An integrator that equips fuel depots for their own fire crews needs a tracked firefighting robot with a water cannon. Crews must fight a burning tank from a safe distance, so the robot goes in by radio, tows its own water supply and sends back colour and thermal pictures and gas readings. The first depot's gates, ramps and kerbs set its size. The integrator sets up radios, gas alarms and aiming limits there, so controls and battery must be reached without opening a water joint.

It works in radiant heat, smoke and falling water. It must stay upright under its own jet, and still drive out if leads outside it are burnt. The depot's chargers give 48 V.

The maker is a sheet-metal and machining shop. Its tumbler is too small for hull-sized sheets, whose edges are dressed by hand, and it cannot cut hollow-faced gear teeth.

| Need | Target or limit |
|---|---|
| Yearly volume | 60 |
| Jet | 80 L/s at 10 bar, at every aim |
| Aim | sweep of 200° or more; from -10° to +80° throughout |
| Supply | two 80 mm hoses, G3 male threads on the robot |
| Towing | both hoses filled, 2.84 kN |
| Speed | at least 1.4 m/s |
| Ramp, hoses off | 30° |
| Kerb | 180 mm |
| Length, width | at most 1550 mm, 950 mm, also while aiming |
| Height, ready to travel, with antennas | at most 1450 mm |
| Mass | at most 650 kg |
| Colour camera's eye, when wanted | at least 1300 mm above the floor |
| Running time | 2 h at a mean 2.8 kW |
| Sealing of electrics | IP67 |

**Design reasoning**

**What the jet asks of a light robot**

1. **Take the recoil as the ruling load.** Water at 10 bar leaves at about 44.7 m/s, so 80 kg/s × 44.7 m/s gives 3.6 kN. The cannon's axes cross 845 mm above the floor, and a level jet therefore tips with 3.6 × 0.845 = 3.0 kN m. At 542 kg, with the centre of mass an estimated 0.39 m ahead of the last wheels, the weight holds 542 × 9.81 × 0.39 = 2.1 kN m.

2. **Throttle the water instead of adding ballast.** At the brief's limits, 650 kg and 950 mm wide, a level jet to the side would still meet only 650 × 9.81 × 0.40 = 2.6 kN m about a track's centre line. A DN100 butterfly valve in the main pipe therefore opens only as far as aim and slope allow. Its spring shuts it in 3 s when power or orders fail. The rule assumes the relief valve's 12 bar in the header, so no surge has to be outrun.

3. **Put the cannon ahead of the mast.** At 30° up, the jet also presses the robot down. With the pan axis 635 mm ahead of the last wheels' contact, the tipping moment is 3.6 × (0.866 × 0.845 - 0.5 × 0.635) = 1.5 kN m. With cannon and mast swapped it would be about 2.0 kN m, nearly all that the weight holds.

4. **Spring the wheels, but prop the tail.** Each side has two bogies of two bell cranks. A wheel pair's 665 N on a 102 mm lever makes 68 N m; the 47 N/mm spring, pressed 17.6 mm, returns 68 N m on 82 mm. Polyurethane buffers end the swing at 11°. The last crank meets its buffer after 5°, which limits how far the recoil can pitch the hull.

**Pulling hoses within a narrow hull**

5. **Lay the motors along the hull.** Motor, brake and encoder are 237 mm long and the reducer 137 mm. Two such sets in line across the robot need 748 mm; the hull has 474 mm inside, and the brief's width would add only 110 mm. Bevel-planetary reducers turn the corner.

6. **Size the track drives for towing.** A 3 kW motor at 4250 rpm gives 6.7 N m; × 32 × 0.94 makes 200 N m. Twelve 60 mm links a turn give a 115 mm radius, so both tracks pull 3.5 kN against 2.84 kN of hose. The reducer is rated 450 N m for the 400 N m peak. At that peak, the 35 mm left under the shaft's keyseat sees about 48 MPa of torsion in 42CrMo4; bending, notch and fatigue are to be added. The outer 6208 bearing takes 3.5 kN × 104/62 = 5.9 kN before track tension, against a static rating of about 18 kN; tension and life are to be worked out.

7. **Use plate where loads enter.** The side plates are 8 mm S355 with 10 mm doublers under the bogies' stubs. The belly is one 6 mm S235 sheet. Cranks, beams and idler arms are 6061-T6, milled from plate, since sixty robots do not justify forging dies.

**Aiming without fighting the recoil**

8. **Bring the jet back over the pan axis.** A nozzle straight off the side outlet would sit about 0.13 m beside the axis and load pan with about 470 N m. A swan neck makes jet, pan and tilt axes cross, so the drives carry only friction and weight.

| Axis | Need | Available |
|---|---|---|
| Pan | friction, weight on a slope; to be tested | 3 N m × 60 × 0.4 = 72 N m |
| Tilt | about 13 kg, 0.3 m out: 38 N m, plus friction; to be tested | 4.2 N m × 60 × 0.4 = 100 N m |
| Fog-to-jet sleeve | seal friction; to be tested | 500 N over 42 mm |
| Mast | about 5 kg plus bellows: over 50 N | 600 N |
| Camera pan | seal friction; to be tested | 2 N m |
| Main valve | to be confirmed under flow | 40 N m |

9. **Share one swivel cartridge.** Pan and tilt use the same sleeve, worm, bronze wheel and two crossed-roller bearings. Recoil 206 mm above the pan pair, whose centres are 35 mm apart, puts 21 + 1.8 = 23 kN on the worse bearing, hence rollers. At 40% efficiency the 5° worm locks itself at rest without a brake; whether it creeps under the jet's vibration is to be tested. The wheel is bought, because its throated teeth are beyond the shop's hobbing.

10. **Cast the waterways.** Monitor body and outlet elbow are A356, sand-cast round one core each. A weldment would need the bend, worm housing and pads joined and then machined true. Waterway walls start at 9 mm or more in the body and 8 mm in the elbow; after machining, an estimated 7 and 6 mm are left at the thinnest places.

11. **Set the flow at the nozzle.** A fixed baffle leaves a throat 8.5 mm wide at 35 mm mean radius: 1870 mm². A sliding sleeve changes the pattern without closing that throat.

**A dry hull under a wet deck**

12. **Keep water above the hull.** Pipes and cannon stand on a welded bridge over the closed top plate. A pipe through the hull would put its joints beside the battery and motor drivers. The pipework is 304 stainless; two turned G3 inlets take the hoses.

13. **Let the heavy electrics out downward.** Battery and power tray stand on gasketed floor hatches. Lifting them upward would mean removing bridge and pipework first. The main board has its own lid under the front deck.

14. **Separate the control wiring.** The drive bus stays inside the hull; the water and head have buses of their own. Leads above the deck have silicone jackets for 180 °C. Cables leave through lid glands, coiled cords serve pan, tilt and mast, and a slip ring serves the camera head. Blue hoses feed two water-curtain nozzles.

15. **Cover it in steel.** The 3 mm S235 shell faces heat better than moulded plastic and needs no mould. Two nested aluminium tubes lift the camera head 300 mm.

**Making**

- Laser and brake: hull, shell, bridge and lids. Large edges are brushed by hand before powder coating.
- Turning and milling: wheels, stubs, shafts, swivels, nozzle, mast and camera head.
- Sand casting: monitor body and elbow. Investment casting: box hood and pan cover, whose thin curved walls would waste a milled block.
- Laser-cut EPDM: flat gaskets.
- Bought: tracks, dampers, motors, reducers, battery, valves, bearings, seals, worm wheels, cameras, radios and lamps.

**Assembly and service**

1. Weld and coat the hull; bolt in the stubs.
2. Fit front tray, power tray, battery, drives and lids.
3. Bolt on the finished bridge with its pipework.
4. Fit mast foot, shell, rear cover and rear deck.
5. Build the cannon upward from its flange; add front deck and nozzle.
6. Add mast, bellows and camera head.
7. Fit roller beams, idlers and bogies; lay on and tension the tracks.

For battery service the robot stands on 300 mm ramps, and a lifting table lowers the hatch after its screws are out.

**Check against the brief**

The release of the model that follows waits for the pipe losses at 80 L/s, for the buyer's answers on the jet and on explosive atmospheres, and for a cure for the burnt leads.

- **Volume, 60:** suits these processes; no press dies or plastic moulds.
- **Jet, 80 L/s at every aim: missed.** On level ground, full flow is available ahead from 30° up, and to the side from an estimated 34°. A level jet ahead gets about 5.1 bar and 57 L/s. Pipe losses must also be supplied above the nozzle's 10 bar, and the 12 bar relief valve leaves only 2 bar for them; to be worked out at 80 L/s before release, then tested. To ask the buyer: is it acceptable that the flow drops at low aims, and that the jet is off while the robot pulls its hoses?
- **Staying upright:** to be tested with the valve's aiming rule. Hoses in tow add 2.84 × 0.452 = 1.3 kN m to a full jet's 1.5 at 30°, more than the 2.1 that the weight holds, and can stay taut after a halt. The controller therefore keeps the main valve shut while the tracks pull them, and until the robot has backed up to slacken them; how far is to be tested.
- **Sweep:** met, 225°.
- **Elevation:** met, -15° to +90° throughout. At -15° the nozzle's rim comes down to 845 - 464 × sin 15° - 74 × cos 15° = 653 mm, and the pressure sensor's cable stays below 630 mm. A loop long enough to lift the cannon off would stand in the nozzle's way beyond 70° to the right, so a plug at the sensor parts the cable instead.
- **Hoses:** met, two G3 male inlets, bored 78 mm, with couplings for 80 mm hoses.
- **Towing:** drives met, 3.5 kN rated, if rolling drag stays under the 0.65 kN left over; to be tested. Grip must reach 2.84/5.32 = 0.53; to be tested on wet concrete.
- **Speed:** met, 133 rpm × 0.72 m = 1.6 m/s.
- **Ramp:** drives met, 542 × 9.81 × sin 30° = 2.7 kN plus rolling drag, against 3.5 kN rated; grip must reach tan 30° = 0.58, to be tested. Ramp and filled hoses together exceed the continuous rating.
- **Kerb:** the track under the idler stands 210 mm high; climbing 180 mm is to be tested.
- **Length and width:** met, 1400 and 840 mm; about 890 mm wide with the nozzle out to one side and slightly lowered.
- **Height:** met, 1313 mm at the antenna.
- **Mass:** met at the design's 542 kg; to be weighed.
- **Camera eye:** met, 1434 mm with the mast up.
- **Pictures and gas readings:** colour and thermal cameras and a six-gas detector are in the head; radio range and gas response are to be tested. No unit is specified for explosive atmospheres; whether the depot requires that is a question for the buyer.
- **Running time:** met when new, 48 V × 150 Ah = 7.2 kWh against 5.6 kWh. At the usual 80% end of life 5.76 kWh would be left, which isn't shown to be enough until the maker confirms the usable share; 120 Ah would hold that only when new. The 60 kg battery has flat handles, and its case reaches forward between the screws of its front feet. That gives it about 30 L, so its maker must confirm 7.2 kWh/30 L = 240 Wh/L. Running in the cold is to be tested.
- **48 V charging:** the 48 V battery has a socket for 60 V and 30 A; the depot chargers' end voltage and current, and the guard diode's drop, are still to be matched to it.
- **IP67:** gaskets, O-rings and sealed units are provided; to be tested. The curtain valve, the antennas and the mast's reed switches must still be specified to IP67. Shell and mast foot are meant to drain.
- **Heat:** to be tested. The radiant load is to be asked of the buyer, and the closed hull's temperature worked out from it and the drives' losses.
- **Burnt leads: met only in part.** Losing the cannon's or camera head's leads leaves the drives alive. The stop button's and the command antenna's leads also leave the hull, though, and run under the shell; if either burns through, the robot can stop where it is. The nose camera's lead needs its own fuse, since a short there can pull down the command radio's 12 V. The stop button and a second command antenna, on its own radio input, must go on the hull's stern, wired from inside, which the model doesn't have yet. Their seats in the belly sheet are to be worked out; reach and range are to be tested.
- **Access:** no water joint is opened. Battery and hatch are 253 mm tall and the hull's floor stands 104 mm high, so 300 mm ramps leave 300 + 104 - 253 = 151 mm under them for the lowered lifting table; 200 mm ramps would leave only about 50 mm.

design.py (build123d, millimetres) builds the pieces and their assembly, and ends with product, the parts list, where each made piece names the folder of its shop programs. Its other words: bodies: what moves as one, the first standing still; joins: how the copies of a body hold; joints: a tree, each at 0 in the pose drawn; stops: copies that meet at the end of a range; loops: pins that close a linkage; couples: gears, screws, belts and cables; springs: their two ends; cables: drawn only; order: each copy with the way it comes from, and how far; show: about six seconds of the product at work; slings: cloth or cord fast to two bodies; yearly: how many are made in a year; spec: the ratings, loads, sizes and flows of such a product; drives: what moves each axis; tools: tool points with their payload. Part 1 of 5:

FILE: design.py
"""Tracked firefighting robot with an 80 L/s water monitor and a lifting camera mast. The nose points to -y."""

import functools
import math
from contextlib import contextmanager

from build123d import *


SIDES = (1, -1)
PITCH = {3: 0.5, 4: 0.7, 5: 0.8, 6: 1.0, 8: 1.25, 10: 1.5, 12: 1.75, 16: 2.0, 20: 2.5}  # ISO 261 coarse
CLEAR = {3: 3.4, 4: 4.5, 5: 5.5, 6: 6.6, 8: 9, 10: 11, 12: 13.5, 16: 18}  # ISO 273 medium
FINE = 1.5  # pitch of glands, panel devices and motor noses
CORD, GROOVE_W, FACE_GROOVE_W, GROOVE_DEEP = 3, 3.5, 4, 2.4  # ISO 3601 O-rings and their grooves
PRESS, LIGHT_PRESS, SLIP, K5, M7, G6 = 0.09, 0.06, 0.06, 0.01, 0.015, 0.012  # on the diameter; K5: under a bearing; M7: round a bearing; G6: sliding in one

# Running gear
TRACK_X, TRACK_W, CARCASS, LUG_H, GUIDE_H, CORE_LINE = 345, 150, 14, 14, 20, 7.6
LINK, LINKS = 60, 52  # the line of the cores is 3120 long round the wheels, and 12 x 60 round the sprocket
RIDGE_W, RIDGE_H = 28, 17  # the ridge over the sprocket's pockets
WHEEL_D, IDLER_D, WHEEL_W, WHEEL_GAP, DISH, DISH_D = 140, 170, 42, 62, 11, 76
WHEEL_Z = LUG_H + CARCASS + WHEEL_D / 2
IDLER, SPROCKET = (-587, 323), (565, 282)
ROLLERS = [(-200, 368), (225, 368)]
BOGIES, PIVOT_HALF, PIVOT_Z, WHEEL_HALF = (-270, 300), 38, 210, 140
CRANK_WHEEL, CRANK_EYE = (WHEEL_HALF - PIVOT_HALF, WHEEL_Z - PIVOT_Z), (62, 82)
CRANK_W, CARRIER_W, BOSS_R, PIVOT_R, EYE_R, FORK_W, FORK_DEEP = 46, 50, 34, 30, 16, 24, 26
DROOP, BUMP = -11, 11
BUFFER = (78, 4)  # from a crank's pivot: a buffer on the hull stands in the crank's throat and ends its swing both ways
LAST_CRANK, LAST_BUFFER, LAST_BUMP = (BOGIES[1], 1), (74.2, -1.2), 5  # the last wheel meets its buffer early, and so props the hull against the recoil
BEAM_STUBS, BEAM_SLOT, IDLER_STUB, JACK = [(-70, 345), (95, 345)], 2, (-470, 214), (-298, 347)  # the idler's pivot stands back from the track's ramp, which a step presses in
STUB_D, JOURNAL_D, STUB_TAIL, BUSH_D, BUSH_L, BUSH_FLANGE = 44, 30, 36, 34, 16, 1.9
ARM_HOLE, ARM_HOLE_D = (-514, 280), 50  # for lightness
PILOT_D, PILOT_L, STUB_FLATS, STUB_FLATS_Z = 22, 7.5, 36, (8, 24)
DOUBLER_L, DOUBLER_H, DOUBLER_T = 330, 100, 10  # a pad on the side plate under the four stubs of a bogie
TURNBUCKLE_L, ROD_END_D, ROD_END_W, ARM_FORK_W, ARM_FORK_DEEP = 192, 32, 16, 16.2, 24  # ISO 12240-4 M12; from 160 to 225 it changes the track's path by -28 to +21
WHEEL_BEARING = (25, 52, 15)  # ISO 15, 6205-2RS
V_RING_SEAT, V_RING_W, V_RING_FACE = 50, 7, 90  # V-ring VA-50 and its fitted width; its lip runs on the face round the bearing
AXLE_COLLAR = CRANK_W - 2 * WHEEL_BEARING[2]
CAP_D, CAP_T, CAP_PCD, PIVOT_CAP_D, PIVOT_CAP_T = 72, 9, 54, 48, 9
DAMPER_L, SEAT_AT, SPRING_D, SPRING_WIRE, SPRING_TURNS = 2 * (PIVOT_HALF + CRANK_EYE[0]), 54, 40, 6.5, 7

# Track drives
TEETH, ROOT_R, TIP_R, SPROCKET_T, SPROCKET_BORE, SPROCKET_PCD = 12, 107, 120, 20, 70, 104
OUTPUT_BEARING = (40, 80, 18)  # ISO 15, 6208
INNER_BEARING_X, OUTER_BEARING_X, HOUSING_X0, HOUSING_X1 = 232, 294, 226, 333.5  # the housing ends in a narrow, grease-filled gap behind the sprocket
HOUSING_D, HOUSING_FLANGE_D, HOUSING_FLANGE_T, HOUSING_PCD, FACE_SEAL = 100, 158, 14, 124, 140
HUB_NECK_D, HUB_SEAL_D, HUB_FLANGE_D, HUB_FLANGE_T, HUB_END_X, HUB_BOSS_D, HUB_FACE_SEAL = 58, 65, 128, 14, 378, 68, 52
KEY = (12, 8, 45)  # DIN 6885 A
KEY_SEAT, KEYWAY, KEY_XS = 5, 3.3, (170, 346)
REDUCER_X, REDUCER_D, MOTOR_X, MOTOR_FACE, MOTOR_SQUARE, MOTOR_L, MOTOR_BOLTS, DRIVE_RATIO = 100, 150, 165, 100, 124, 170, 102, 32

# Hull
HULL_HALF, SIDE_T, PLATE_T, PLATE_R, FLOOR_Z, HULL_TOP, STERN_Y, WELD_LAND = 245, 8, 6, 8, 112, 372, 660, 8
INSIDE = HULL_HALF - SIDE_T
CHIN, FLOOR_FRONT, STERN_SLOPE = (-648, 287), -505, 120
BUMPER, BUMPER_D, BUMPER_WALL = (-620, 348), 32, 3
HATCH_HALF, LID_MARGIN, LID_T, GASKET_T, SQUEEZED = 165, 24, 4, 2, 1.6
FRONT_HATCH, MAIN_HATCH, FRONT_HATCH_Y, MAIN_HATCH_Y = 186, 440, -467, 394
BULKHEAD_YS, LOOM_X, LOOM_Z, LOOM_D = (-347, 147), 195, 300, 44
LID_Z = HULL_TOP + SQUEEZED
POST_D, POST_H, POST_X, TRAY_T, TRAY_W = 22, 30, 140, 5, 310
FRONT_TRAY, REAR_TRAY, BATTERY = (-450, 140, 70), (340, 320, 280), (-100, 380, 406)  # y, length, post spacing
TRAY_HATCH, BLIND_NUT_D, BLIND_NUT_H = 330, 16, 16  # the battery and the rear tray each stand on a hatch under the floor
HATCH_Z = FLOOR_Z - SQUEEZED
TRAY_Z, HATCH_TRAY_Z = FLOOR_Z + PLATE_T + POST_H, HATCH_Z + POST_H
BATTERY_W, BATTERY_H, POLE_X, POLE_Z = 320, 214, 95, 36
STERN_DEVICES = {"Isolator": (-58, 325), "Fuse holder": (58, 325), "Charging socket": (0, 285)}
STERN_DEVICE_D, GLAND_D, PANEL_D = 40, 20, 22
LID_SCREW_PITCH = 90  # at most
FRONT_GLANDS = [(s * (122 + 28 * (k % 2)), 21 * (k - (count - 1) / 2)) for s, count in zip(SIDES, (7, 8)) for k in range(count)]
SERVICE_HATCH, SERVICE_MARGIN, WASHER_T = (176, 122), 16, 1.6  # over the main board

# Shell: v runs back along the deck from the nose's upper edge, w stands square on the deck
NOSE_TOP, DECK_SLOPE, SHELL_T, SHELL_R, TOP_HALF, SHOULDER, NOSE_H = (-612, 526), 5, 3, 4, 209, 115, 150
SKIRT_HALF = HULL_HALF + SHELL_T
SEAM_V, TAIL_TOP_V, TAIL_V, TAIL_DEEP, TAIL_KNEE, TAIL_H = 925, 1180, 1272, 250, 95, 212
DECK_HALF, DECK_V0, DECK_V1, DECK_T, DECK_EDGE, DECK_SCREW_V, DECK_SCREW_PITCH = 125, 78, 922, 3, 12, 140, 112
DECK_SEAM, CLINCH_D = 340, 6.4  # the front deck comes off with the monitor in place
LAMP_X, LAMP_W, BEZEL_D, BEZEL_T, BEZEL_PCD, LENS_D, LAMP_D, LAMP_FLANGE, LAMP_FLANGE_T = 132, -70, 116, 10, 98, 68, 72, 82, 3
LAMP_FLAT = 35
BEZEL_RIBS, RIB_PITCH, RIB_W, RIB_DEEP, RIB_START = 7, 6, 3, 1.5, 42
NOSE_CAMERA_W, NOSE_CAMERA_D, NOSE_CAMERA_PCD, RANGER_W, NOSE_SCREW_W, NOSE_SCREW_PITCH = -48, 40, 54, -108, -141, 92
SKIRT_SCREWS = [(-470, 387), (-330, 398), (-90, 406), (150, 408), (350, 393), (520, 428)]  # a driver reaches each past track and wheels
DECK_GLANDS = [(170, 362), (170, 460), (-174, 412)]
ANTENNA_X, ANTENNA_VS, APRON_W, APRON_Y, APRON_TOP = 178, (1025, 1148), 126, (-380, -308), 575
MARKER, MARKER_SIZE, MARKER_LENS_H, EAR_V, EAR_OUT, EAR_T = (1156, 64), (74, 26, 12), 34, 1166, 48, 8
CURTAIN, CURTAIN_RISE, DRAIN, DRAIN_TAB, COUPLING_D = (78, 560), 50, (-200, -240), 44, 118

# Pipework and its bridge
PAN_Y, PEDESTAL_TOP, BRIDGE_TOP, BRIDGE_T, BRIDGE_HALF, BRIDGE_Y = -195, 568, 540, 8, 125, (-318, 200)
FLANGE_D, FLANGE_PCD, FLANGE_T, FLANGE_SPIGOT = 184, 166, 16, 13  # eight M8 screws; 12 bar and the recoil put 4.4 kN on the worst one
PIPE_D, PIPE_WALL, ELBOW_R, ELBOW_SOCKET = 114.3, 3, 102, 14  # ISO 4200 DN100, short-radius elbow
PIPE_Z = BRIDGE_TOP + ELBOW_SOCKET - ELBOW_R
HEADER_Y, HEADER_D, HEADER_WALL, HEADER_L, END_CAP_T, TAPPING_OFF = 520, 139.7, 4, 330, 8, 50
PIPE_END, INLET_X, INLET_D, INLET_BORE, INLET_Y, INLET_L = HEADER_Y - 30, 100, 92, 78, HEADER_Y + 45, 75
G3, G3_PITCH, G3_L = 87.9, 2.309, 20  # ISO 228 G3, for 80 mm hose couplings
RELIEF_THREAD, RELIEF_D, RELIEF_BORE, RELIEF_Y, RELIEF_L = 41.9, 48, 30, HEADER_Y + 58, 55  # ISO 228 G1 1/4, which has the pitch of G3
VALVE_Y, VALVE_L, VALVE_BORE, VALVE_STEM, VALVE_TOP, VALVE_CASE = 292, 116, 102, 16, 102, (105, 185, 130)
GASKET_SEAT, PIPE_GROOVE_W, PIPE_GROOVE_D, PIPE_GAP, GROOVED_L = 15.9, 9.5, 110.1, 2, 36  # AWWA C606 cut groove, DN100
CLAMP_D, CLAMP_ROOM, CLAMP_BOLT_X, CLAMP_LUG, CLAMP_KEY = 142, 130, 85, 15, PIPE_GAP / 2 + GASKET_SEAT
ARCH_YS, ARCH_T, ARCH_HOLE, FOOT_X, FOOT_W, FOOT_T, FOOT_BOLT_YS = (-300, -60, 180, 405), 6, (125, 440), 213, 40, 8, (-375, -330, 205, 385, 425)
BRACE_T, BRACE_RISE, BRACE_HOLES, BRACE_HOLE_RISE, BRACE_HOLE_D = 4, 152, (75, 185), 92, 70

# Swivel, the same for pan and tilt: z runs from the wet, fixed face to the dry side
SWIVEL_BEARING = (100, 125, 13)  # ISO 15, series 18; crossed rollers, for the recoil's 23 kN on each
BORE, BARREL_D, BARREL_PCD, SEAL_LAND, SPIGOT_H, WORM_WHEEL_W, RETAINER_T = 88, 150, 137, 11, 4, 22, 6
BARREL_L = SPIGOT_H + 2 * SWIVEL_BEARING[2] + WORM_WHEEL_W
WORM_S = BARREL_L - SWIVEL_BEARING[2] - WORM_WHEEL_W / 2
WORM_ROOM, BARREL_SCREW_COUNT = 102, 12  # degrees that the worm takes of the screws' circle
BARREL_SCREWS = [90 + WORM_ROOM / 2 + k * (360 - WORM_ROOM) / (BARREL_SCREW_COUNT - 1) for k in range(BARREL_SCREW_COUNT)]
PLUG_D, COLLAR_S, SOCKET_L, SET_SCREW_S, DIMPLE = 108, BARREL_L + RETAINER_T + 1, 28, 10, 5
MOUTH_STEP, STEP_DEEP, STEP_LEAD = 2, 17, 0.7  # a socket is wider where its set screws break in, so the plug's O-ring passes their burrs untouched
LINER_D, RETAINER_D, DUST_S, DUST_GROOVE = 106, 154, BARREL_L + 2.6, (2.6, 1.4)
LUG_ANGLE, LUG_W, LUG_R, LUG_S = 121.5, 20, 67, 74  # two long set screws meet the retainer's lug just past each end of a range
WEEP_R, WEEP_DEEP, NIPPLE_S = 56, 4, 20
MODULE, WORM_TEETH, WORM_PD, WORM_L, WORM_OFF, BACKLASH = 2, 60, 23, 40, 71.8, 0.25
HOB_OVER = 1.5  # the wheel's hob is that much larger in radius than the worm, so the flanks bear in their middle and let grease in
LEAD_ANGLE = math.degrees(math.asin(MODULE / WORM_PD))
WORM_LEAD = round(math.pi * MODULE / math.cos(math.radians(LEAD_ANGLE)), 3)
WORM_BEARING, WORM_SHOULDER = (12, 28, 8), 35  # ISO 15, 7001 AC, face to face
WORM_END, WORM_END_D, WORM_FLAT, MOTOR_SEAT, NOSE_D, NOSE_THREAD, BOSS_END, BOSS_OUT = 58, 10, 4, 64, 30, 12, -56, 94
LOCK_NUT_ROOM, OVERRIDE_D = 6, 8
THIN_KEY, THIN_SEAT, THIN_WAY = (6, 4, 18), 2.5, 1.7  # DIN 6885-3; it clocks the wheel, whose shrink fit carries 300 N m
RING_GROOVE, RING_T = 96.5, 2  # spiral retaining ring for a 100 shaft

# Monitor: the castings' origin is where the pan axis, the tilt axis and the jet cross, so the recoil loads neither drive
PAN_Z, TILT_Z, TILT_X, TRAVERSE, ELEVATION, WORM_LEAN = 611, 845, -4, 10, 30, 6
PAN_RANGE, TILT_RANGE = (-135, 90), (-15, 90)
SENSOR_ANGLE, SENSOR_Z = 317, 27  # the pressure transmitter's port in the base flange
SET_SCREWS = [ELEVATION - WORM_LEAN - 22.5 + 45 * k for k in range(8)]
PAN_SCREWS, TILT_SCREWS = SET_SCREWS[:3] + SET_SCREWS[4:], SET_SCREWS[:6]  # the retainer's lug covers one, and the elbow's neck two
STOP_PINS = {"pan": (SET_SCREWS[0], SET_SCREWS[6]), "tilt": (SET_SCREWS[1], SET_SCREWS[4])}
CAST_STOCK, MOTOR_SPOT, COLLAR_R = 6, 60, 63
RIM_S, RECESS_D = 62, 155  # the body's bulb reaches past the tilt retainer, which lies in a recess
BACK_WALL, ROOF_Z, ROOF_RISE = 9, -88, 17  # the wet wall behind the tilt seal, and the waterway's roof under the recess
TILT_WEEP_DROP = 47
# Sections of the waterways: inner edge (x, z), outer edge (x, z), half width, wall
BODY_ROWS = [((-63, -181), (63, -181), 63, 12), ((-63, -162), (63, -162), 63, 12), ((-63, -144), (63, -144), 63, 12), ((-59, -124), (60, -123), 59, 10), ((-56, -107), (61, -102), 57, 9),
             ((-55, -98), (72, -77), 62, 9), ((-56, -93), (84, -45), 72, 9), ((-57, -90), (86, 0), 81, 9), ((-58, -88), (65, 52), 86, 9), ((-59, -87), (22, 81), 87, 9),
             ((-61, -87), (-25, 87), 87, 9), ((-64, -86), (-56, 86), 86, 9), ((-72, -80), (-72, 80), 80, 9)]
ELBOW_ROWS = [((-57, 63), (-57, -63), 63, 12), ((-68, 63), (-100, -63), 63, 12), ((-74, 65), (-142, -54), 63, 10), ((-77, 69), (-172, -20), 62, 8),
              ((-77, 77), (-179, 31), 61, 9), ((-71, 88), (-163, 87), 61, 9), ((-50, 97), (-131, 137), 59, 10), ((-6, 105), (-96, 167), 56, 9),
              ((42, 134), (-69, 178), 57, 10), ((59, 174), (-61, 185), 60, 13), ((60, 218), (-60, 218), 60, 13)]
BOX_PAD_X, BOX_PAD_ZS, BOX_Y, BOX_X, BOX_HALF, BOX_BOTTOM, BOX_WALL, BOX_FLOOR, BOX_SEAL_X = 88, (-40, 10), -12, 72, 92, -80, 3, 98, 92
BOX_SCOOP, BOX_CHANNEL, BOX_BOARD_Z, BOX_PORT, HOOD_SCREW_ZS, PORT_D, CORD_D = 80, 104, -6, (72, 52), (-43, 32), 14, 7
HOOD_WALL, HOOD_SEAT_X, HOOD_GLAND_AT = 4, 100, (124, -20)
HOOD_ARCH = (BOX_HALF, BOX_BOTTOM, 71, 18, 14, 30)  # half width, bottom, height of the eaves, slope of the roof, radius at the foot and at the eaves
# The hood's skin rounds the corners of these sections: x outside, x inside, arch. Its wall thickens toward the dome's middle, where the casting is fed.
HOOD_ROWS = [(BOX_X, BOX_X, HOOD_ARCH), (90, 90, HOOD_ARCH), (106, 105, HOOD_ARCH), (125, 123, (BOX_HALF, BOX_BOTTOM, 65, 9, 14, 30)), (131, 128, (78, BOX_BOTTOM, 62, 8, 17, 30)),
             (140, 138, (78, BOX_BOTTOM, 62, 8, 18, 30)), (154, 150, (76, BOX_BOTTOM, 62, 8, 22, 30)), (159, 153, (46, -50, 38, 8, 22, 24)), (160, 154, (20, -26, 12, 8, 12, 12))]
BROW_Z, BROW_END, COVER_RIB_X, BEAD_W, BEAD_H = 46, 116, 92, 4, 1.5  # cast ribs on the hood's flanks and across the pan cover
COVER_X, COVER_S, COVER_BACK, COVER_FRONT, COVER_WALL, COVER_SCREWS = (-78, 126), (-7, 63), 58, 110, 3, ((22, 46), (34, 10), (-40, 10))
COVER_BOSS, COVER_STUB, ACCESS_D = (36, 6), (26, 10), 16
JUNCTION, JUNCTION_D, JUNCTION_L, WELL_D, WELL_DEEP = (119, 2, 658), 80, 58, 56, 30  # its connector plate lies deep in a well, out of the way of hoses and debris
JUNCTION_ROOM, JUNCTION_FLOOR, JUNCTION_PCD, JUNCTION_PLATE_T, JUNCTION_PLATE_PCD = 40, 4, 60, 5, 48
FITTINGS = {"Connector": (16, 10.5, 250), "Breather": (12, 13, 20), "Service socket": (12, 13, 120)}  # thread, radius and angle on the connector plate
BRACKET_T, BRACKET_W, BRACKET_HEAD, BRACKET_VS = 4, 26, 74, (448, 476)

# Nozzle: z runs along the jet from the tilt axis
OUTLET, NOZZLE_FACE, NOZZLE_SPIGOT, NOZZLE_D, NOZZLE_BORE, NOZZLE_END, NOZZLE_BASE_D, NOZZLE_BASE_END = 212, 444, 100, 104, 76, 400, 120, 262
SPIDER_D, SPIDER_T, SPIDER_HUB, VANE, STEM_D, STEM_END = 80, 20, 26, 5, 20, 424
BAFFLE_D, BAFFLE_RIM, BAFFLE_TOP = 84, 406, 448  # the ring gap of 1870 mm2 passes 80 L/s at 10 bar
SLEEVE_Z, SLEEVE_D, BAND_Z, BAND_L, BAND_D, MOUTH_D, RING_L, RING_SEAT = 286, 120, 370, 24, 148, 146, 14, 7
SLEEVE_RANGE = (-22, 20)  # from a fog cone of 90 degrees to a solid jet
GUIDE_RING_ZS, GUIDE_RING_W, GUIDE_RING_T, SLEEVE_SEAL_Z, SLEEVE_PLAY = (309, 376), 10, 1.5, 368, 0.3  # the sleeve covers both rings over its whole stroke
ACTUATOR_ROLL, ACTUATOR_LEAN, ACTUATOR_OFF, ACTUATOR_Z, SADDLE_Z, OVERRIDE_Z, OVERRIDE_L = -30, 29, 92, 272, 234, 316, 96
SPINDLE_L, SPINDLE_FLAT, SPINDLE_SCREW_Z, SPINDLE_LEAD = 14, 3.5, 8, 2

# Mast
MAST_Y, COLUMN_Y, HEAD_Y, MAST_W, MAST_L, FOOT_TOP, MAST_TOP, PLATFORM_T, MAST_RANGE = 95, 130, 55, 108, 174, 616, 1160, 14, (-90, 210)
BELLOWS_W, BELLOWS_L, PLEAT, PLEATS, CUFF, CLOTH = 124, 186, 16, 19, 14, 1.5
OUTER_TUBE, INNER_TUBE, TUBE_WALL, TUBE_R, OUTER_TOP, INNER_BOTTOM, TUBE_SPIGOT = 70, 50, 3, 4, 1025, 772, 16
GUIDE_T, GUIDE_PLAY, MOTOR_POCKET, LEAD_D, LEAD_PITCH, LEAD_TOP = 20, 0.4, (68, 150, 46), 16, 4, 992
LEAD_NUT_D, LEAD_NUT_PCD, PLUG_SCREW_Y, CUFF_SCREW_Y, FOOT_SINK, MAGNET_SEAT = 24, 36, 12, 45, 14, 3.2
HEAD_Z, HEAD_W, HEAD_H, HEAD_REAR_H, HEAD_FRONT, HEAD_L, HEAD_WALL, FACE_T = 1180, 112, 132, 108, -64, 106, 9, 8
HEAD_SLOPE_Y, THERMAL_L, GAS_Z, RIM_T, CAMERA_EAR_T = -32, 28, 54, 2, 4.5
THERMAL, COLOUR = (101, 36, 54), (44, 52, 74)  # height, window, bright rim
NECK_D, NECK_FLANGE, NECK_PCD, SERVO_SHAFT = 50, 70, 60, 20
SERVO_SEAL, CAMERA_GROOVE, GAS_MODULE, GAS_WINDOW = (30, 7), (3, 2.6, 1.4), (76, 60), 40

# Boards and electric units: tray, x, y, length along x, width, height
MAIN_BOARD, MONITOR_BOARD, BOARD_INSET, BOARD_T = (170, 110), (140, 104), 5, 1.6
SPACER_L = 10
MAIN_PLUGS = {name: (x, y) for y, row in ((47, {"12 V": -68, "Drive 2": -50, "Pressure sensor": -32, "Stop button": -14, "Head": 2, "Mast": 22, "Monitor": 46, "24 V": 66}),
                                          (-47, {"Lamp 2": -66, "Marker lamps": -52, "Curtain valve": -38, "Ranger": -20, "Contactor": 0, "Lamp 1": 14, "Drive 1": 32, "Pan motor": 54})) for name, x in row.items()}
MAIN_PLUGS |= {"Command radio": (76, 22), "Video radio": (76, 0), "Video encoder": (76, -22), "Inclinometer": (-77, 14), "Main valve": (46, -14)}
MONITOR_PLUGS = {"Cord": (8, -42), "Tilt motor": (42, 42), "Nozzle actuator": (-45, 40)}
UNITS = {"Command radio": ("front", [(-121, 0)], 66, 40, 50), "Video radio": ("front", [(121, 0)], 66, 40, 50), "Video encoder": ("front", [(121, 56)], 66, 26, 30),
         "Inclinometer": ("front", [(-121, 56)], 66, 26, 22),
         "Motor driver": ("rear", [(80, 70), (-80, 70)], 140, 100, 48), "Contactor": ("rear", [(0, -30)], 84, 56, 66), "Drive fuses": ("rear", [(0, -88)], 96, 44, 36),
         "Charge guard": ("rear", [(0, -136)], 96, 36, 36), "Converter 24 V": ("rear", [(102, -55)], 96, 120, 44), "Converter 12 V": ("rear", [(-102, -55)], 96, 120, 36)}


# ---------------------------------------------------------------- sketches and features

X, Y, Z = Vector(1, 0, 0), Vector(0, 1, 0), Vector(0, 0, 1)
DRILLED = []  # the drilled holes of a piece


def at(x=0, y=0, z=0, axis=Z, across=None):
    """A place whose own z lies along axis, and whose own x along across."""
    return Location(Plane((x, y, z), across or (Y if abs(Vector(axis).X) > 0.9 else X), axis))


def polar(r, angle):
    return r * math.cos(math.radians(angle)), r * math.sin(math.radians(angle))


def circle_of(d, angles, z=0, axis=Z):
    return [at(*polar(d / 2, a), z, axis) for a in angles]


def radial(r, angles, z):
    return [at(*polar(r, a), z, (*polar(1, a), 0), Z) for a in angles]


def evenly(count, first=0):
    return [first + 360 * k / count for k in range(count)]


def grid(xs, ys, z=0, axis=Z):
    return [at(x, y, z, axis) for x in xs for y in ys]


def both(size):
    return size, -size


def outline(points, plane=Plane.XY):
    """A sketch through the corners (u, v); (u, v, r) is rounded by r, and (u, v, -c) is chamfered by c."""
    if sum(a[0] * b[1] - a[1] * b[0] for a, b in zip(points, [*points[1:], points[0]])) < 0:
        points = points[::-1]
    spots, runs = [Vector(*p[:2]) for p in points], []
    for k, (p, corner) in enumerate(zip(points, spots)):
        back, on = (spots[k - 1] - corner).normalized(), (spots[(k + 1) % len(spots)] - corner).normalized()
        size, half_angle = (p[2] if len(p) > 2 else 0), math.radians(back.get_angle(on)) / 2
        cut = size / math.tan(half_angle) if size > 0 else -size
        middle = [corner + (back + on).normalized() * size * (1 / math.sin(half_angle) - 1)] if size > 0 else []
        runs.append([corner + back * cut, *middle, corner + on * cut])
    edges = []
    for run, following in zip(runs, [*runs[1:], runs[0]]):
        edges += [Edge.make_three_point_arc(*run)] if len(run) == 3 else [Edge.make_line(*run)] if (run[0] - run[1]).length > 1e-6 else []
        edges += [Edge.make_line(run[-1], following[0])] if (run[-1] - following[0]).length > 1e-6 else []
    return plane * Face(Wire(edges))


def half(points):
    """The half section (radius, z) of a round piece."""
    return outline(points, Plane.XZ)


def mirrored(points):
    """The corners of one half, and of its mirror image in u = 0."""
    return [*points, *((-p[0], *p[1:]) for p in points[::-1])]


def rounded(w, h, r, plane=Plane.XY):
    return outline(mirrored([(w / 2, -h / 2, r), (w / 2, h / 2, r)]), plane)


def groove(d, z, w=GROOVE_W, deep=GROOVE_DEEP):
    """The corners of an O-ring groove in a shaft, toward +z."""
    return [(d / 2, z), (d / 2 - deep, z), (d / 2 - deep, z + w), (d / 2, z + w)]


def wrap(circles):
    """The arcs and straights of a band round circles (u, v, r), anticlockwise; a negative r presses it inward."""
    normals = [math.atan2(b[1] - a[1], b[0] - a[0]) - math.acos((a[2] - b[2]) / math.dist(a[:2], b[:2])) for a, b in zip(circles, [*circles[1:], circles[0]])]
    spot, edges = lambda c, n: (c[0] + c[2] * math.cos(n), c[1] + c[2] * math.sin(n)), []
    for k, c in enumerate(circles):
        come, go = normals[k - 1], normals[k]
        turn = (go - come) % math.tau - math.tau * (c[2] < 0)
        edges += [Edge.make_three_point_arc(spot(c, come), spot(c, come + turn / 2), spot(c, go)), Edge.make_line(spot(c, go), spot(circles[(k + 1) % len(circles)], go))]
    return edges


def band(circles, plane=Plane.XY):
    return plane * Face(Wire(wrap(circles)))


def beside(points, by):
    """The line that runs at the distance by to the left of points."""
    spots = [Vector(*p) for p in points]
    lefts = [Z.cross(b - a).normalized() for a, b in zip(spots, spots[1:])]
    return [tuple(p + (m + n) * (by / (1 + m.dot(n))))[:2] for p, m, n in zip(spots, [lefts[0], *lefts], [*lefts, lefts[-1]])]


def strip(points, t, r, plane):
    """The section of a bent sheet that lies to the left of points, with the inside radius r."""
    spots = [Vector(*p) for p in points]
    lefts = [(b - a).cross(c - b).Z > 0 for a, b, c in zip(spots, spots[1:], spots[2:])]
    one = [(*p, k) for p, k in zip(points, [0, *(r + t * left for left in lefts), 0])]
    other = [(*p, k) for p, k in zip(beside(points, t), [0, *(r + t * (not left) for left in lefts), 0])]
    return outline(one + other[::-1], plane)


def flow(sections, weights):
    """A smooth solid through flat sections. Each is a closed row of curves, given by their poles; weights: those of each curve's poles."""
    faces, last = [], len(sections) - 1
    for curves, weight in zip(zip(*sections), weights):
        steps = [[(b - a) / (3 * (min(k + 1, last) - max(k - 1, 0))) for a, b in zip(curves[max(k - 1, 0)], curves[min(k + 1, last)])] for k in range(last + 1)]
        for here, there, leave, reach in zip(curves, curves[1:], steps, steps[1:]):
            faces.append(Face.make_bezier_surface([here, [p + d for p, d in zip(here, leave)], [p - d for p, d in zip(there, reach)], there], [weight] * 4))
    ends = [Face(Wire([Edge.make_bezier(*poles, weights=weight) for poles, weight in zip(section, weights)])) for section in (sections[0], sections[-1])]
    return Solid(Shell(faces + ends)).fix()


def duct(rows, hollow=False):
    """A cast waterway that flows through oval sections, each square to the XZ plane: its outside, or the room in it."""
    ovals = []
    for (x0, z0), (x1, z1), wide, wall in rows:
        middle, reach = Vector(x0 + x1, 0, z0 + z1) / 2, Vector(x0 - x1, 0, z0 - z1) / 2
        u, v = reach - reach.normalized() * wall * hollow, Y * 2 * (wide - wall * hollow)
        ovals.append([[middle + u, middle + u + v * s, middle - u + v * s, middle - u] for s in SIDES])
    return flow(ovals, [[1, 1 / 3, 1 / 3, 1]] * 2)


def drape(sections):
    """A smooth solid from the first of these flat sections to the last, which rounds the corners that the others mark. All have the same row of straights and arcs."""
    poles = lambda e: [e @ 0, e @ 0 + (e % 0) * ((e @ 1 - e @ 0).length ** 2 / 2 / (e % 0).dot(e @ 1 - e @ 0)), e @ 1]
    rows, faces, ends = [[poles(e) for e in section.edges()] for section in sections], [], ([], [])
    for curves in zip(*rows):
        start, corner, end = curves[1]
        weights = [1, (corner - start).normalized().dot((end - start).normalized()), 1]
        joints = [curves[0], *([(p + q) / 2 for p, q in zip(a, b)] for a, b in zip(curves[1:-2], curves[2:-1])), curves[-1]]
        faces += [Face.make_bezier_surface(list(patch), [weights] * 3) for patch in zip(joints, curves[1:-1], joints[1:])]
        for rim, curve in zip(ends, (curves[0], curves[-1])):
            rim.append(Edge.make_bezier(*curve, weights=weights))
    return Solid(Shell(faces + [Face(Wire(rim)) for rim in ends])).fix()


def blend(part, r):
    """Rounds the edges where a waterway's flowing faces meet a boss or a wall."""
    skin, rest = ({e for f in part.faces() if (f.geom_type == GeomType.BEZIER) == flowing for e in f.edges()} for flowing in (True, False))
    fillet([e for e in part.edges() if e in skin and e in rest and e.geom_type != GeomType.BEZIER], r)


def rod(place, d, length, mode=Mode.ADD):
    """A round boss or pocket from place along its z."""
    extrude(Face(Wire.make_circle(d / 2, Plane(place))), length, mode=mode)


def block(x, y, z, mode=Mode.ADD, r=0):
    """A boss or pocket over the three spans, with upright corners of radius r."""
    extrude(rounded(abs(x[1] - x[0]), abs(y[1] - y[0]), r, Plane((sum(x) / 2, sum(y) / 2, min(z)))), abs(z[1] - z[0]), mode=mode)


def slot(place, w, length, depth, mode):
    """A round-ended key or its seat, from place along its z; its length lies along the place's x."""
    extrude(rounded(length, w, w / 2, Plane(place)), depth, mode=mode)


def drill(places, d, depth, blind=False, sink=0, tap=0):
    """Holes down from places. blind: with a drill's point of 118 degrees; sink: a 90 degree countersink of that diameter; tap: a thread of that pitch."""
    core, deep = d - tap, depth + 3 * tap
    mouth = [(sink / 2, 1), (sink / 2, 0), (d / 2, (d - sink) / 2)] if sink else [(d / 2, 1)]
    floor = [(d / 2, -depth), *([(core / 2, -depth), (core / 2, -deep)] if tap else []), (0, -deep - 0.3 * core)] if blind else [(d / 2, -depth - 1), (0, -depth - 1)]
    tool = Solid.revolve(half([(0, 1), *mouth, *floor]), 360, Axis.Z)
    add([place * tool for place in places], mode=Mode.SUBTRACT)
    DRILLED.extend(dict(place=place, d=d, depth=depth, blind=blind, sink=sink, tap=tap) for place in places)


def tap(places, d, depth, blind=True, pitch=None):
    drill(places, d, depth, blind, tap=pitch or PITCH[d])


def clear(places, d, depth, sunk=False):
    """Clearance holes for screws of size d; sunk: for ISO 10642 heads."""
    drill(places, CLEAR[d], depth, sink=round(2.24 * d + 0.1, 1) * sunk)


def thread(d, start, end, male=False, pitch=None):
    return {"male": male, "d": d, "pitch": pitch or PITCH[d], "from": list(start), "to": list(end)}


def threads(places, d, depth):
    return [thread(d, p.position, (p * Pos(0, 0, -depth)).position) for p in places]


def up(place, by):
    return place * Pos(0, 0, by)


def on(frame, places):
    return [frame * p for p in places]


FLIP = Rot(180, 0, 0)
DECK = Pos(0, *NOSE_TOP) * Rot(DECK_SLOPE, 0, 0)
NOSE = DECK * Rot(90, 0, 0)
PAN = at(0, PAN_Y, PAN_Z, Z, -X)
PAN_TURN = Rot(0, 0, -360 / WORM_TEETH)  # the pan sleeve stands one tooth round, which brings its stop pins to the range
CROSSING = Pos(0, PAN_Y, TILT_Z) * Rot(0, 0, -TRAVERSE)
LEANING = Rot(-WORM_LEAN, 0, 0)  # the tilt motor leans back, clear of the upright nozzle
TILT = LEANING * at(TILT_X, 0, 0, -X, Z)
JET = Rot(90 - ELEVATION, 0, 0)
WORM = at(0, WORM_OFF, WORM_S, X, -Y)
NIPPLE = at(0, BOSS_OUT, NIPPLE_S, Y)
BOX = Pos(0, BOX_Y)


def deck(v, w):
    """The y and z of a point of the shell."""
    return tuple((DECK * Pos(0, v, w)).position)[1:]


def deck_v(y):
    return (y - NOSE_TOP[0]) / math.cos(math.radians(DECK_SLOPE))


def side(s, x, y, z):
    """A place on side s whose z points outward and whose x to the rear."""
    return at(s * x, y, z, X * s)


# ---------------------------------------------------------------- hull

THROATS = {(y, d): LAST_BUFFER if (y, d) == LAST_CRANK else BUFFER for y in BOGIES for d in SIDES}
BUFFERS = {(y, d): (y + d * (PIVOT_HALF + u), PIVOT_Z + v) for (y, d), (u, v) in THROATS.items()}
BOGIE_PATTERNS = {y: [(d * (PIVOT_HALF + u), v) for d in SIDES for u, v in ((0, 0), THROATS[y, d])] for y in BOGIES}
BOGIE_STUBS = [(y + u, PIVOT_Z + v) for y in BOGIES for u, v in BOGIE_PATTERNS[y]]
STUBS = [*BOGIE_STUBS, *BEAM_STUBS, IDLER_STUB]
STERN = {name: at(x, STERN_Y, z, Y) for name, (x, z) in STERN_DEVICES.items()}
BELLY = [deck(SHELL_T, -132), deck(SHELL_T, -196), CHIN, (FLOOR_FRONT, FLOOR_Z), (STERN_Y - STERN_SLOPE, FLOOR_Z), (STERN_Y, FLOOR_Z + STERN_SLOPE), (STERN_Y, HULL_TOP)]
HATCHES = [(FRONT_HATCH_Y, FRONT_HATCH), (MAIN_HATCH_Y, MAIN_HATCH)]
FLOOR_HATCHES = {"Battery hatch": (BATTERY[0], MAIN_HATCH), "Tray hatch": (REAR_TRAY[0], TRAY_HATCH)}
TRAYS = {"front": at(0, FRONT_TRAY[0], TRAY_Z), "rear": at(0, REAR_TRAY[0], HATCH_TRAY_Z)}


def posts(load, z):
    y, _, spacing = load
    return grid(both(POST_X), (y + spacing / 2, y - spacing / 2), z)


def spread(reach):
    """Even steps from -reach to reach, none longer than the lid screws' pitch."""
    count = math.ceil(2 * reach / LID_SCREW_PITCH)
    return [reach * (2 * k / count - 1) for k in range(count + 1)]


def lid_screws(length, z):
    x, y = HATCH_HALF + LID_MARGIN / 2, (length + LID_MARGIN) / 2
    return grid(both(x), spread(y), z) + grid(spread(x)[1:-1], both(y), z)


def make_side_plate():
    land = beside(BELLY, -WELD_LAND)
    cheek = [deck(SHELL_T + 0.5, -126), (*deck(SHELL_T + 0.5, -153), 1), (BUMPER[0] - 24, HULL_TOP, 16)]
    tow_eye = [(land[5][0], 262, 8), (700, 280, 14), (700, 330, 14), (land[5][0], 348, 8)]
    with BuildPart() as plate:
        extrude(outline([*cheek, *((*p, 20) for p in land[2:6]), *tow_eye, (land[6][0], HULL_TOP + 8, 4), (640, 446, 10)]), SIDE_T)
        for z, out in ((SIDE_T, Z), (0, -Z)):  # reamed for the stubs' pilots, with a lead-in for their O-rings on either face
            drill([at(*p, z, out) for p in (*STUBS, JACK)], PILOT_D, SIDE_T, sink=PILOT_D + 1.5)
        drill([at(*SPROCKET, SIDE_T)], HOUSING_D + 0.2, SIDE_T)
        clear(on(Pos(*SPROCKET), circle_of(HOUSING_PCD, evenly(6), SIDE_T)), 10, SIDE_T)
        drill([at(678, 305, SIDE_T)], 22, SIDE_T)
        drill([at(*BUMPER, SIDE_T)], 8, SIDE_T)  # vent of the bumper tube
        tap([at(*p, SIDE_T) for p in SKIRT_SCREWS], 6, SIDE_T, blind=False)
    return plate.part


def doubler(y):
    """It fits either side plate, so its holes have a lead-in on both faces."""
    with BuildPart() as pad:
        extrude(rounded(DOUBLER_L, DOUBLER_H, 40), DOUBLER_T)
        for z, out in ((DOUBLER_T, Z), (0, -Z)):
            drill([at(*p, z, out) for p in BOGIE_PATTERNS[y]], PILOT_D, DOUBLER_T, sink=PILOT_D + 1.5)
    return pad.part


def make_doubler():
    return doubler(BOGIES[0])


def make_rear_doubler():
    return doubler(BOGIES[1])


def make_belly():
    with BuildPart() as belly:
        extrude(strip(BELLY, PLATE_T, PLATE_R, Plane.YZ), INSIDE, both=True)
        tap(on(NOSE, grid([k * NOSE_SCREW_PITCH for k in range(-2, 3)], (NOSE_SCREW_W,), -SHELL_T)), 5, PLATE_T, blind=False)
        drill(list(STERN.values()), STERN_DEVICE_D + 0.4, PLATE_T)
        for y, length in FLOOR_HATCHES.values():
            block(both(HATCH_HALF), (y - length / 2, y + length / 2), (FLOOR_Z, FLOOR_Z + PLATE_T), Mode.SUBTRACT, r=4)
            clear(on(Pos(0, y), lid_screws(length, FLOOR_Z + PLATE_T)), 6, PLATE_T)
    return belly.part


def make_top_plate():
    with BuildPart() as plate:
        block(both(INSIDE), (BELLY[0][0] + PLATE_T + 2.8, STERN_Y - PLATE_T), (0, PLATE_T))
        for y, length in HATCHES:
            block(both(HATCH_HALF), (y - length / 2, y + length / 2), (0, PLATE_T), Mode.SUBTRACT, r=4)
            tap(on(Pos(0, y), lid_screws(length, PLATE_T)), 6, PLATE_T, blind=False)
        clear(grid(both(FOOT_X), FOOT_BOLT_YS, PLATE_T), 8, PLATE_T)
    return plate.part


def make_bulkhead():
    with BuildPart() as plate:
        extrude(outline(mirrored([(INSIDE, FLOOR_Z + PLATE_T, -14), (INSIDE, HULL_TOP - PLATE_T, -14)])), PLATE_T)
        drill(grid(both(LOOM_X), (LOOM_Z,), PLATE_T), LOOM_D, PLATE_T)
        drill(grid(both(80), (235,), PLATE_T), 130, PLATE_T)
    return plate.part


def make_bumper():
    with BuildPart() as tube:
        with BuildSketch():
            Circle(BUMPER_D / 2)
            Circle(BUMPER_D / 2 - BUMPER_WALL, mode=Mode.SUBTRACT)
        extrude(amount=INSIDE, both=True)
    return tube.part


def make_tray_post():
    with BuildPart() as post:
        revolve(half([(0, 0), (POST_D / 2, 0, -1), (POST_D / 2, POST_H, -1), (0, POST_H)]), Axis.Z)
        tap([at(z=POST_H)], 8, 14)
    return post.part


def make_blind_nut():
    with BuildPart() as nut:
        revolve(half([(0, 0), (BLIND_NUT_D / 2, 0, -1), (BLIND_NUT_D / 2, BLIND_NUT_H, -0.5), (0, BLIND_NUT_H)]), Axis.Z)
        tap([at(z=BLIND_NUT_H)], 6, 9)
    return nut.part


def floor_hatch(length):
    """It lies between the side plates' lower edges, with its screws sunk."""
    with BuildPart() as plate:
        extrude(rounded(2 * (HATCH_HALF + LID_MARGIN + 2), length + 2 * (LID_MARGIN + 2), 10), PLATE_T)
        clear(lid_screws(length, PLATE_T), 6, PLATE_T, sunk=True)
    return plate.part


def make_battery_hatch():
    return floor_hatch(MAIN_HATCH)


def make_tray_hatch():
    return floor_hatch(TRAY_HATCH)


SERVICE = Pos(0, FRONT_TRAY[0] - FRONT_HATCH_Y)


def service_studs(z):
    x, y = ((size + SERVICE_MARGIN) / 2 for size in SERVICE_HATCH)
    return grid((-80, 0, 80), both(y), z) + grid(both(x), (0,), z)


def lid(length):
    with BuildPart() as plate:
        extrude(rounded(2 * (HATCH_HALF + LID_MARGIN), length + 2 * LID_MARGIN, 10), LID_T)
        clear(lid_screws(length, LID_T), 6, LID_T)
    return plate.part


def service_plate(t):
    with BuildPart() as plate:
        extrude(rounded(*(size + 2 * SERVICE_MARGIN for size in SERVICE_HATCH), 8), t)
        clear(service_studs(t), 5, t)
    return plate.part


def gasket(length):
    with BuildPart() as frame:
        extrude(rounded(2 * (HATCH_HALF + LID_MARGIN), length + 2 * LID_MARGIN, 10), GASKET_T)
        extrude(rounded(2 * HATCH_HALF, length, 4), GASKET_T, mode=Mode.SUBTRACT)
        clear(lid_screws(length, GASKET_T), 6, GASKET_T)
    return frame.part


def make_front_lid():
    with BuildPart() as plate:
        add(lid(FRONT_HATCH))
        extrude(rounded(*SERVICE_HATCH, 3, Plane(SERVICE)), LID_T, mode=Mode.SUBTRACT)
        drill([at(*p, LID_T) for p in FRONT_GLANDS], GLAND_D + 0.4, LID_T)
        drill(on(SERVICE, service_studs(LID_T)), 5, LID_T)
    return plate.part


def make_service_lid():
    with BuildPart() as plate:
        add(service_plate(LID_T))
        drill([at(z=LID_T)], STERN_DEVICE_D + 0.4, LID_T)
    return plate.part


def make_service_gasket():
    with BuildPart() as frame:
        add(service_plate(GASKET_T))
        extrude(rounded(*SERVICE_HATCH, 3), GASKET_T, mode=Mode.SUBTRACT)
    return frame.part


def make_main_lid():
    return lid(MAIN_HATCH)


def make_front_gasket():
    return gasket(FRONT_HATCH)


def make_main_gasket():
    return gasket(MAIN_HATCH)


def make_tray_gasket():
    return gasket(TRAY_HATCH)


def board_holes(size, z):
    return grid(both(size[0] / 2 - BOARD_INSET), both(size[1] / 2 - BOARD_INSET), z)


def unit_screws(length, z):
    return grid(both(length / 2 - 5), (0,), z)


def tray(which, length, spacing):
    with BuildPart() as plate:
        extrude(rounded(TRAY_W, length, 8), TRAY_T)
        clear(grid(both(POST_X), both(spacing / 2), TRAY_T), 8, TRAY_T)
        tap([Pos(*spot) * p for name, spots, long, _, _ in UNITS.values() if name == which for spot in spots for p in unit_screws(long, TRAY_T)], 4, TRAY_T, blind=False)
        if which == "front":
            tap(board_holes(MAIN_BOARD, TRAY_T), 3, TRAY_T, blind=False)
    return plate.part


def make_front_tray():
    return tray("front", *FRONT_TRAY[1:])


def make_rear_tray():
    return tray("rear", *REAR_TRAY[1:])


def bare_board(size):
    with BuildPart() as board:
        extrude(rounded(*size, 3), BOARD_T)
        drill(board_holes(size, BOARD_T), 3.2, BOARD_T)
    return board.part


def make_main_board():
    return bare_board(MAIN_BOARD)


def make_monitor_board():
    return bare_board(MONITOR_BOARD)


# ---------------------------------------------------------------- running gear

CARRIER_X = TRACK_X - CARRIER_W / 2 - HULL_HALF  # from the side plate's face
WHEEL_SEAT = DISH + 2
AXLE_HALF = WHEEL_GAP / 2 + WHEEL_W - WHEEL_SEAT
PILOT_R, STUB_GROOVE = (PILOT_D - SLIP) / 2, (-5.7, -2.5)
V_RING_Z = (CRANK_W - WHEEL_GAP) / 2 + V_RING_W
ARM_EYE = (JACK[0] - TURNBUCKLE_L, JACK[1])
ARM_FORK = Pos(*ARM_EYE) * Rot(0, 0, 45)

def stub(end, screw, depth, pad=0):
    """A sealed pilot and a thread for the side plate, spanner flats, and a journal with a tapped end. pad: the doubler that its shoulder stands on."""
    journal, seat, tail = (JOURNAL_D - SLIP) / 2, CARRIER_X - pad, STUB_TAIL + pad
    pilot = [(PILOT_R, -PILOT_L, -0.5), (PILOT_R, STUB_GROOVE[0]), *((PILOT_R - 2, z) for z in STUB_GROOVE), (PILOT_R, STUB_GROOVE[1]), (PILOT_R, 0)]
    with BuildPart() as pin:
        revolve(half([(0, -tail), (10, -tail, -1.8), (10, -12), (8.2, -12), (8.2, -PILOT_L), *pilot, (STUB_D / 2, 0, -0.5), (STUB_D / 2, seat, -1), (journal, seat), (journal, end, -1), (0, end)]), Axis.Z)
        for s in SIDES:
            block((s * STUB_FLATS / 2, s * STUB_D), both(STUB_D), STUB_FLATS_Z, Mode.SUBTRACT)
        tap([at(z=end)], screw, depth)
    return pin.part


def make_stub():
    return stub(CARRIER_X + CARRIER_W, 10, 20)


def make_bogie_stub():
    return stub(CARRIER_X + CARRIER_W - DOUBLER_T, 10, 20, DOUBLER_T)


def make_jack_post():
    return stub(TRACK_X - HULL_HALF - ROD_END_W / 2, 12, 22)


def bearing_seats(spots, width):
    """Seats for two wheel bearings back to back, with a shoulder for their outer rings; what is wider than a crank is spot-faced for the V-rings."""
    bore, face, shoulder = (WHEEL_BEARING[1] - M7) / 2, CRANK_W / 2, AXLE_COLLAR / 2
    spot_face = [(V_RING_FACE / 2, face), (V_RING_FACE / 2, width / 2)] if width > CRANK_W else []
    seat = [(WHEEL_BEARING[1] / 2 - 3, shoulder), (bore, shoulder), (bore, face - 0.5), (bore + 0.5, face), *spot_face, (0, width / 2)]
    for spot in spots:
        add(Pos(*spot) * Solid.revolve(half([*((r, -z) for r, z in seat[::-1]), *seat]), 360, Axis.Z), mode=Mode.SUBTRACT)


def pivot_bores(spots, d, width):
    mouth = [(d / 2, width / 2 - 0.5), (d / 2 + 0.5, width / 2), (0, width / 2)]
    for spot in spots:
        add(Pos(*spot) * Solid.revolve(half([*((r, -z) for r, z in mouth[::-1]), *mouth]), 360, Axis.Z), mode=Mode.SUBTRACT)


LEVER = Rot(0, 0, math.degrees(math.atan2(*CRANK_EYE[::-1])))
LEVER_L = math.hypot(*CRANK_EYE)


def make_crank():
    with BuildPart() as crank:
        extrude(band([(0, 0, PIVOT_R), (*CRANK_WHEEL, BOSS_R), (62, -2, -18), (*CRANK_EYE, EYE_R)]), CRANK_W / 2, both=True)
        extrude(rounded(2 * FORK_DEEP, 90, 0, Plane(LEVER * Pos(LEVER_L, 0))), FORK_W / 2, both=True, mode=Mode.SUBTRACT)
        bearing_seats([CRANK_WHEEL], CRANK_W)
        pivot_bores([(0, 0)], BUSH_D, CRANK_W)
        drill([at(*CRANK_EYE, CRANK_W / 2)], 10.2, (CRANK_W - FORK_W) / 2)
        tap([at(*CRANK_EYE, -CRANK_W / 2, -Z)], 10, (CRANK_W - FORK_W) / 2, blind=False)
    return crank.part


def make_roller_beam():
    (front, rear), (first, second) = ROLLERS, BEAM_STUBS
    with BuildPart() as beam:
        extrude(band([(*front, BOSS_R), (*first, PIVOT_R - 4), (*second, PIVOT_R - 4), (*rear, BOSS_R), ((front[0] + rear[0]) / 2, front[1] + 300, -298)]), CARRIER_W / 2, both=True)
        bearing_seats(ROLLERS, CARRIER_W)
        pivot_bores([first], JOURNAL_D, CARRIER_W)
        slot(at(*second, -CARRIER_W / 2), JOURNAL_D, JOURNAL_D + BEAM_SLOT, CARRIER_W, Mode.SUBTRACT)  # it takes up the error in the stubs' spacing
        chamfer([e for e in beam.edges() if abs(e.center().Z) > 1 and math.dist(tuple(e.center())[:2], second) < JOURNAL_D / 2 + BEAM_SLOT], 0.5)
    return beam.part


def make_idler_arm():
    with BuildPart() as arm:
        extrude(band([(*IDLER, BOSS_R), (*IDLER_STUB, PIVOT_R), (*ARM_EYE, EYE_R + 2)]), CARRIER_W / 2, both=True)
        extrude(rounded(2 * ARM_FORK_DEEP, 160, 0, Plane(ARM_FORK)), ARM_FORK_W / 2, both=True, mode=Mode.SUBTRACT)
        bearing_seats([IDLER], CARRIER_W)
        pivot_bores([IDLER_STUB], JOURNAL_D, CARRIER_W)
        rod(at(*ARM_HOLE, -CARRIER_W / 2), ARM_HOLE_D, CARRIER_W, Mode.SUBTRACT)
        drill([at(*ARM_EYE, CARRIER_W / 2)], 12.2, (CARRIER_W - ROD_END_W) / 2)
        tap([at(*ARM_EYE, -CARRIER_W / 2, -Z)], 12, (CARRIER_W - ROD_END_W) / 2, blind=False)
    return arm.part


def make_axle():
    seat, end_r = (WHEEL_BEARING[0] + K5) / 2, (WHEEL_BEARING[0] - 1 - SLIP) / 2
    end = [(seat + 3, AXLE_COLLAR / 2, -0.3), (seat, AXLE_COLLAR / 2), (seat, CRANK_W / 2 - 1), (end_r, CRANK_W / 2), (end_r, AXLE_HALF, -1), (0, AXLE_HALF)]
    with BuildPart() as axle:
        revolve(half([*((p[0], -p[1], *p[2:]) for p in end[::-1]), *end]), Axis.Z)
        tap([at(z=AXLE_HALF), at(z=-AXLE_HALF, axis=-Z)], 10, 19)
    return axle.part


def wheel(d):
    bore, boss, floor = WHEEL_BEARING[0] / 2 - 0.5, (CRANK_W - WHEEL_GAP) / 2, WHEEL_W - DISH
    with BuildPart() as disc:
        revolve(half([(bore, boss, -0.5), (16, boss, -0.5), (16, boss + 1.5), (V_RING_SEAT / 2, boss + 1.5, -0.5), (V_RING_SEAT / 2, V_RING_Z), (BOSS_R, V_RING_Z), (BOSS_R, 0),
                      (d / 2, 0, -2), (d / 2, WHEEL_W, -2), (d / 2 - 7, WHEEL_W), (DISH_D / 2, floor), (bore, floor, -0.5)]), Axis.Z)
        tap(circle_of(CAP_PCD, evenly(4, 45), floor), 5, 10)
    return disc.part


def make_road_wheel():
    return wheel(WHEEL_D)


def make_idler_wheel():
    return wheel(IDLER_D)


def make_hub_cap():
    with BuildPart() as cap:
        revolve(half([(0, 0), (CAP_D / 2, 0, -0.5), (CAP_D / 2, CAP_T, -2), (0, CAP_T)]), Axis.Z)
        clear([at(z=CAP_T)], 10, CAP_T, sunk=True)
        clear(circle_of(CAP_PCD, evenly(4, 45), CAP_T), 5, CAP_T)
    return cap.part


def make_pivot_cap():
    with BuildPart() as cap:
        revolve(half([(0, 0), (PIVOT_CAP_D / 2, 0, -0.5), (PIVOT_CAP_D / 2, PIVOT_CAP_T, -2), (0, PIVOT_CAP_T)]), Axis.Z)
        clear([at(z=PIVOT_CAP_T)], 10, PIVOT_CAP_T, sunk=True)
    return cap.part


# ---------------------------------------------------------------- track drives: z is the distance from the robot's middle

SPROCKET_X = TRACK_X - SPROCKET_T / 2
HUB_X, HUB_SHOULDER_X = OUTER_BEARING_X + OUTPUT_BEARING[2], SPROCKET_X - 2
SHAFT_R, SHAFT_X0 = OUTPUT_BEARING[0] / 2, REDUCER_X - 4


def face_groove(bore, z):
    """The groove of an O-ring in a face that looks toward -z."""
    revolve(half([(bore / 2 + r, z + deep) for r, deep in ((0, 0), (FACE_GROOVE_W, 0), (FACE_GROOVE_W, GROOVE_DEEP), (0, GROOVE_DEEP))]), Axis.Z, mode=Mode.SUBTRACT)


def make_output_housing():
    seat, spigot, flange_x = (OUTPUT_BEARING[1] - M7) / 2, HOUSING_D - 0.1, HULL_HALF + HOUSING_FLANGE_T
    inside = [(seat, HOUSING_X1, -1), (seat, OUTER_BEARING_X), (seat - 4, OUTER_BEARING_X), (seat - 4, INNER_BEARING_X + OUTPUT_BEARING[2]), (seat, INNER_BEARING_X + OUTPUT_BEARING[2]), (seat, HOUSING_X0, -1)]
    with BuildPart() as housing:
        revolve(half([(spigot / 2, HOUSING_X0, -1), (spigot / 2, HULL_HALF), (HOUSING_FLANGE_D / 2, HULL_HALF, -0.5), (HOUSING_FLANGE_D / 2, flange_x, -1),
                      (HOUSING_D / 2, flange_x, 2), (HOUSING_D / 2, HOUSING_X1, -2), *inside]), Axis.Z)
        face_groove(FACE_SEAL, HULL_HALF)
        clear(circle_of(HOUSING_PCD, evenly(6), flange_x), 10, HOUSING_FLANGE_T)
    return housing.part


def make_output_shaft():
    x0, x1, collar, end, seat = SHAFT_X0 + 1, HUB_END_X - 1, INNER_BEARING_X + OUTPUT_BEARING[2], SHAFT_R - SLIP / 2, SHAFT_R + K5 / 2
    with BuildPart() as shaft:
        revolve(half([(0, x0), (end, x0, -1), (end, INNER_BEARING_X - 1), (seat, INNER_BEARING_X), (seat, collar), (SHAFT_R + 4, collar, -0.5), (SHAFT_R + 4, OUTER_BEARING_X, -0.5),
                      (seat, OUTER_BEARING_X), (seat, HUB_X), (end, HUB_X + 1), (end, x1, -1), (0, x1)]), Axis.Z)
        for x in KEY_XS:
            slot(at(SHAFT_R - KEY_SEAT, 0, x, X, Z), KEY[0], KEY[2], KEY[1], Mode.SUBTRACT)
        tap([at(z=x1), at(z=x0, axis=-Z)], 10, 22)
    return shaft.part


def make_sprocket_hub():
    flange_x, seat, neck_r = SPROCKET_X + SPROCKET_T, SPROCKET_BORE / 2 - 0.15, (HUB_NECK_D + LIGHT_PRESS) / 2
    with BuildPart() as hub:
        revolve(half([(SHAFT_R, HUB_X, -1), (neck_r, HUB_X, -1), (neck_r, HUB_SHOULDER_X), (seat, HUB_SHOULDER_X, -1), (seat, flange_x), (HUB_FLANGE_D / 2, flange_x, -0.5),
                      (HUB_FLANGE_D / 2, flange_x + HUB_FLANGE_T, -1), (HUB_BOSS_D / 2, flange_x + HUB_FLANGE_T, 2), (HUB_BOSS_D / 2, HUB_END_X, -1), (SHAFT_R, HUB_END_X, -1)]), Axis.Z)
        block((0, SHAFT_R + KEYWAY), both(KEY[0] / 2), (HUB_X, HUB_END_X), Mode.SUBTRACT)
        clear(circle_of(SPROCKET_PCD, evenly(6, 30), flange_x + HUB_FLANGE_T), 10, HUB_FLANGE_T)
    return hub.part


def wear_sleeve_section(stock=0):
    bore, land, start = HUB_NECK_D / 2 - stock, HUB_SEAL_D / 2 + stock, HUB_X + 0.5
    return [(bore, start), (land, start, -1 - stock), (land, HUB_SHOULDER_X), (bore, HUB_SHOULDER_X, -0.6 - stock)]


def make_wear_sleeve():  # both lip seals run on it: stainless, 50 HRC and plunge-ground, to DIN 3760
    with BuildPart() as sleeve:
        revolve(half(wear_sleeve_section()), Axis.Z)
    return sleeve.part


def make_shaft_cap():  # its O-ring lies outside the keyway, which would lead water under the lip seals
    with BuildPart() as cap:
        revolve(half([(0, 0), (HUB_BOSS_D / 2, 0, -0.5), (HUB_BOSS_D / 2, PIVOT_CAP_T, -2), (0, PIVOT_CAP_T)]), Axis.Z)
        face_groove(HUB_FACE_SEAL, 0)
        clear([at(z=PIVOT_CAP_T)], 10, PIVOT_CAP_T)
    return cap.part
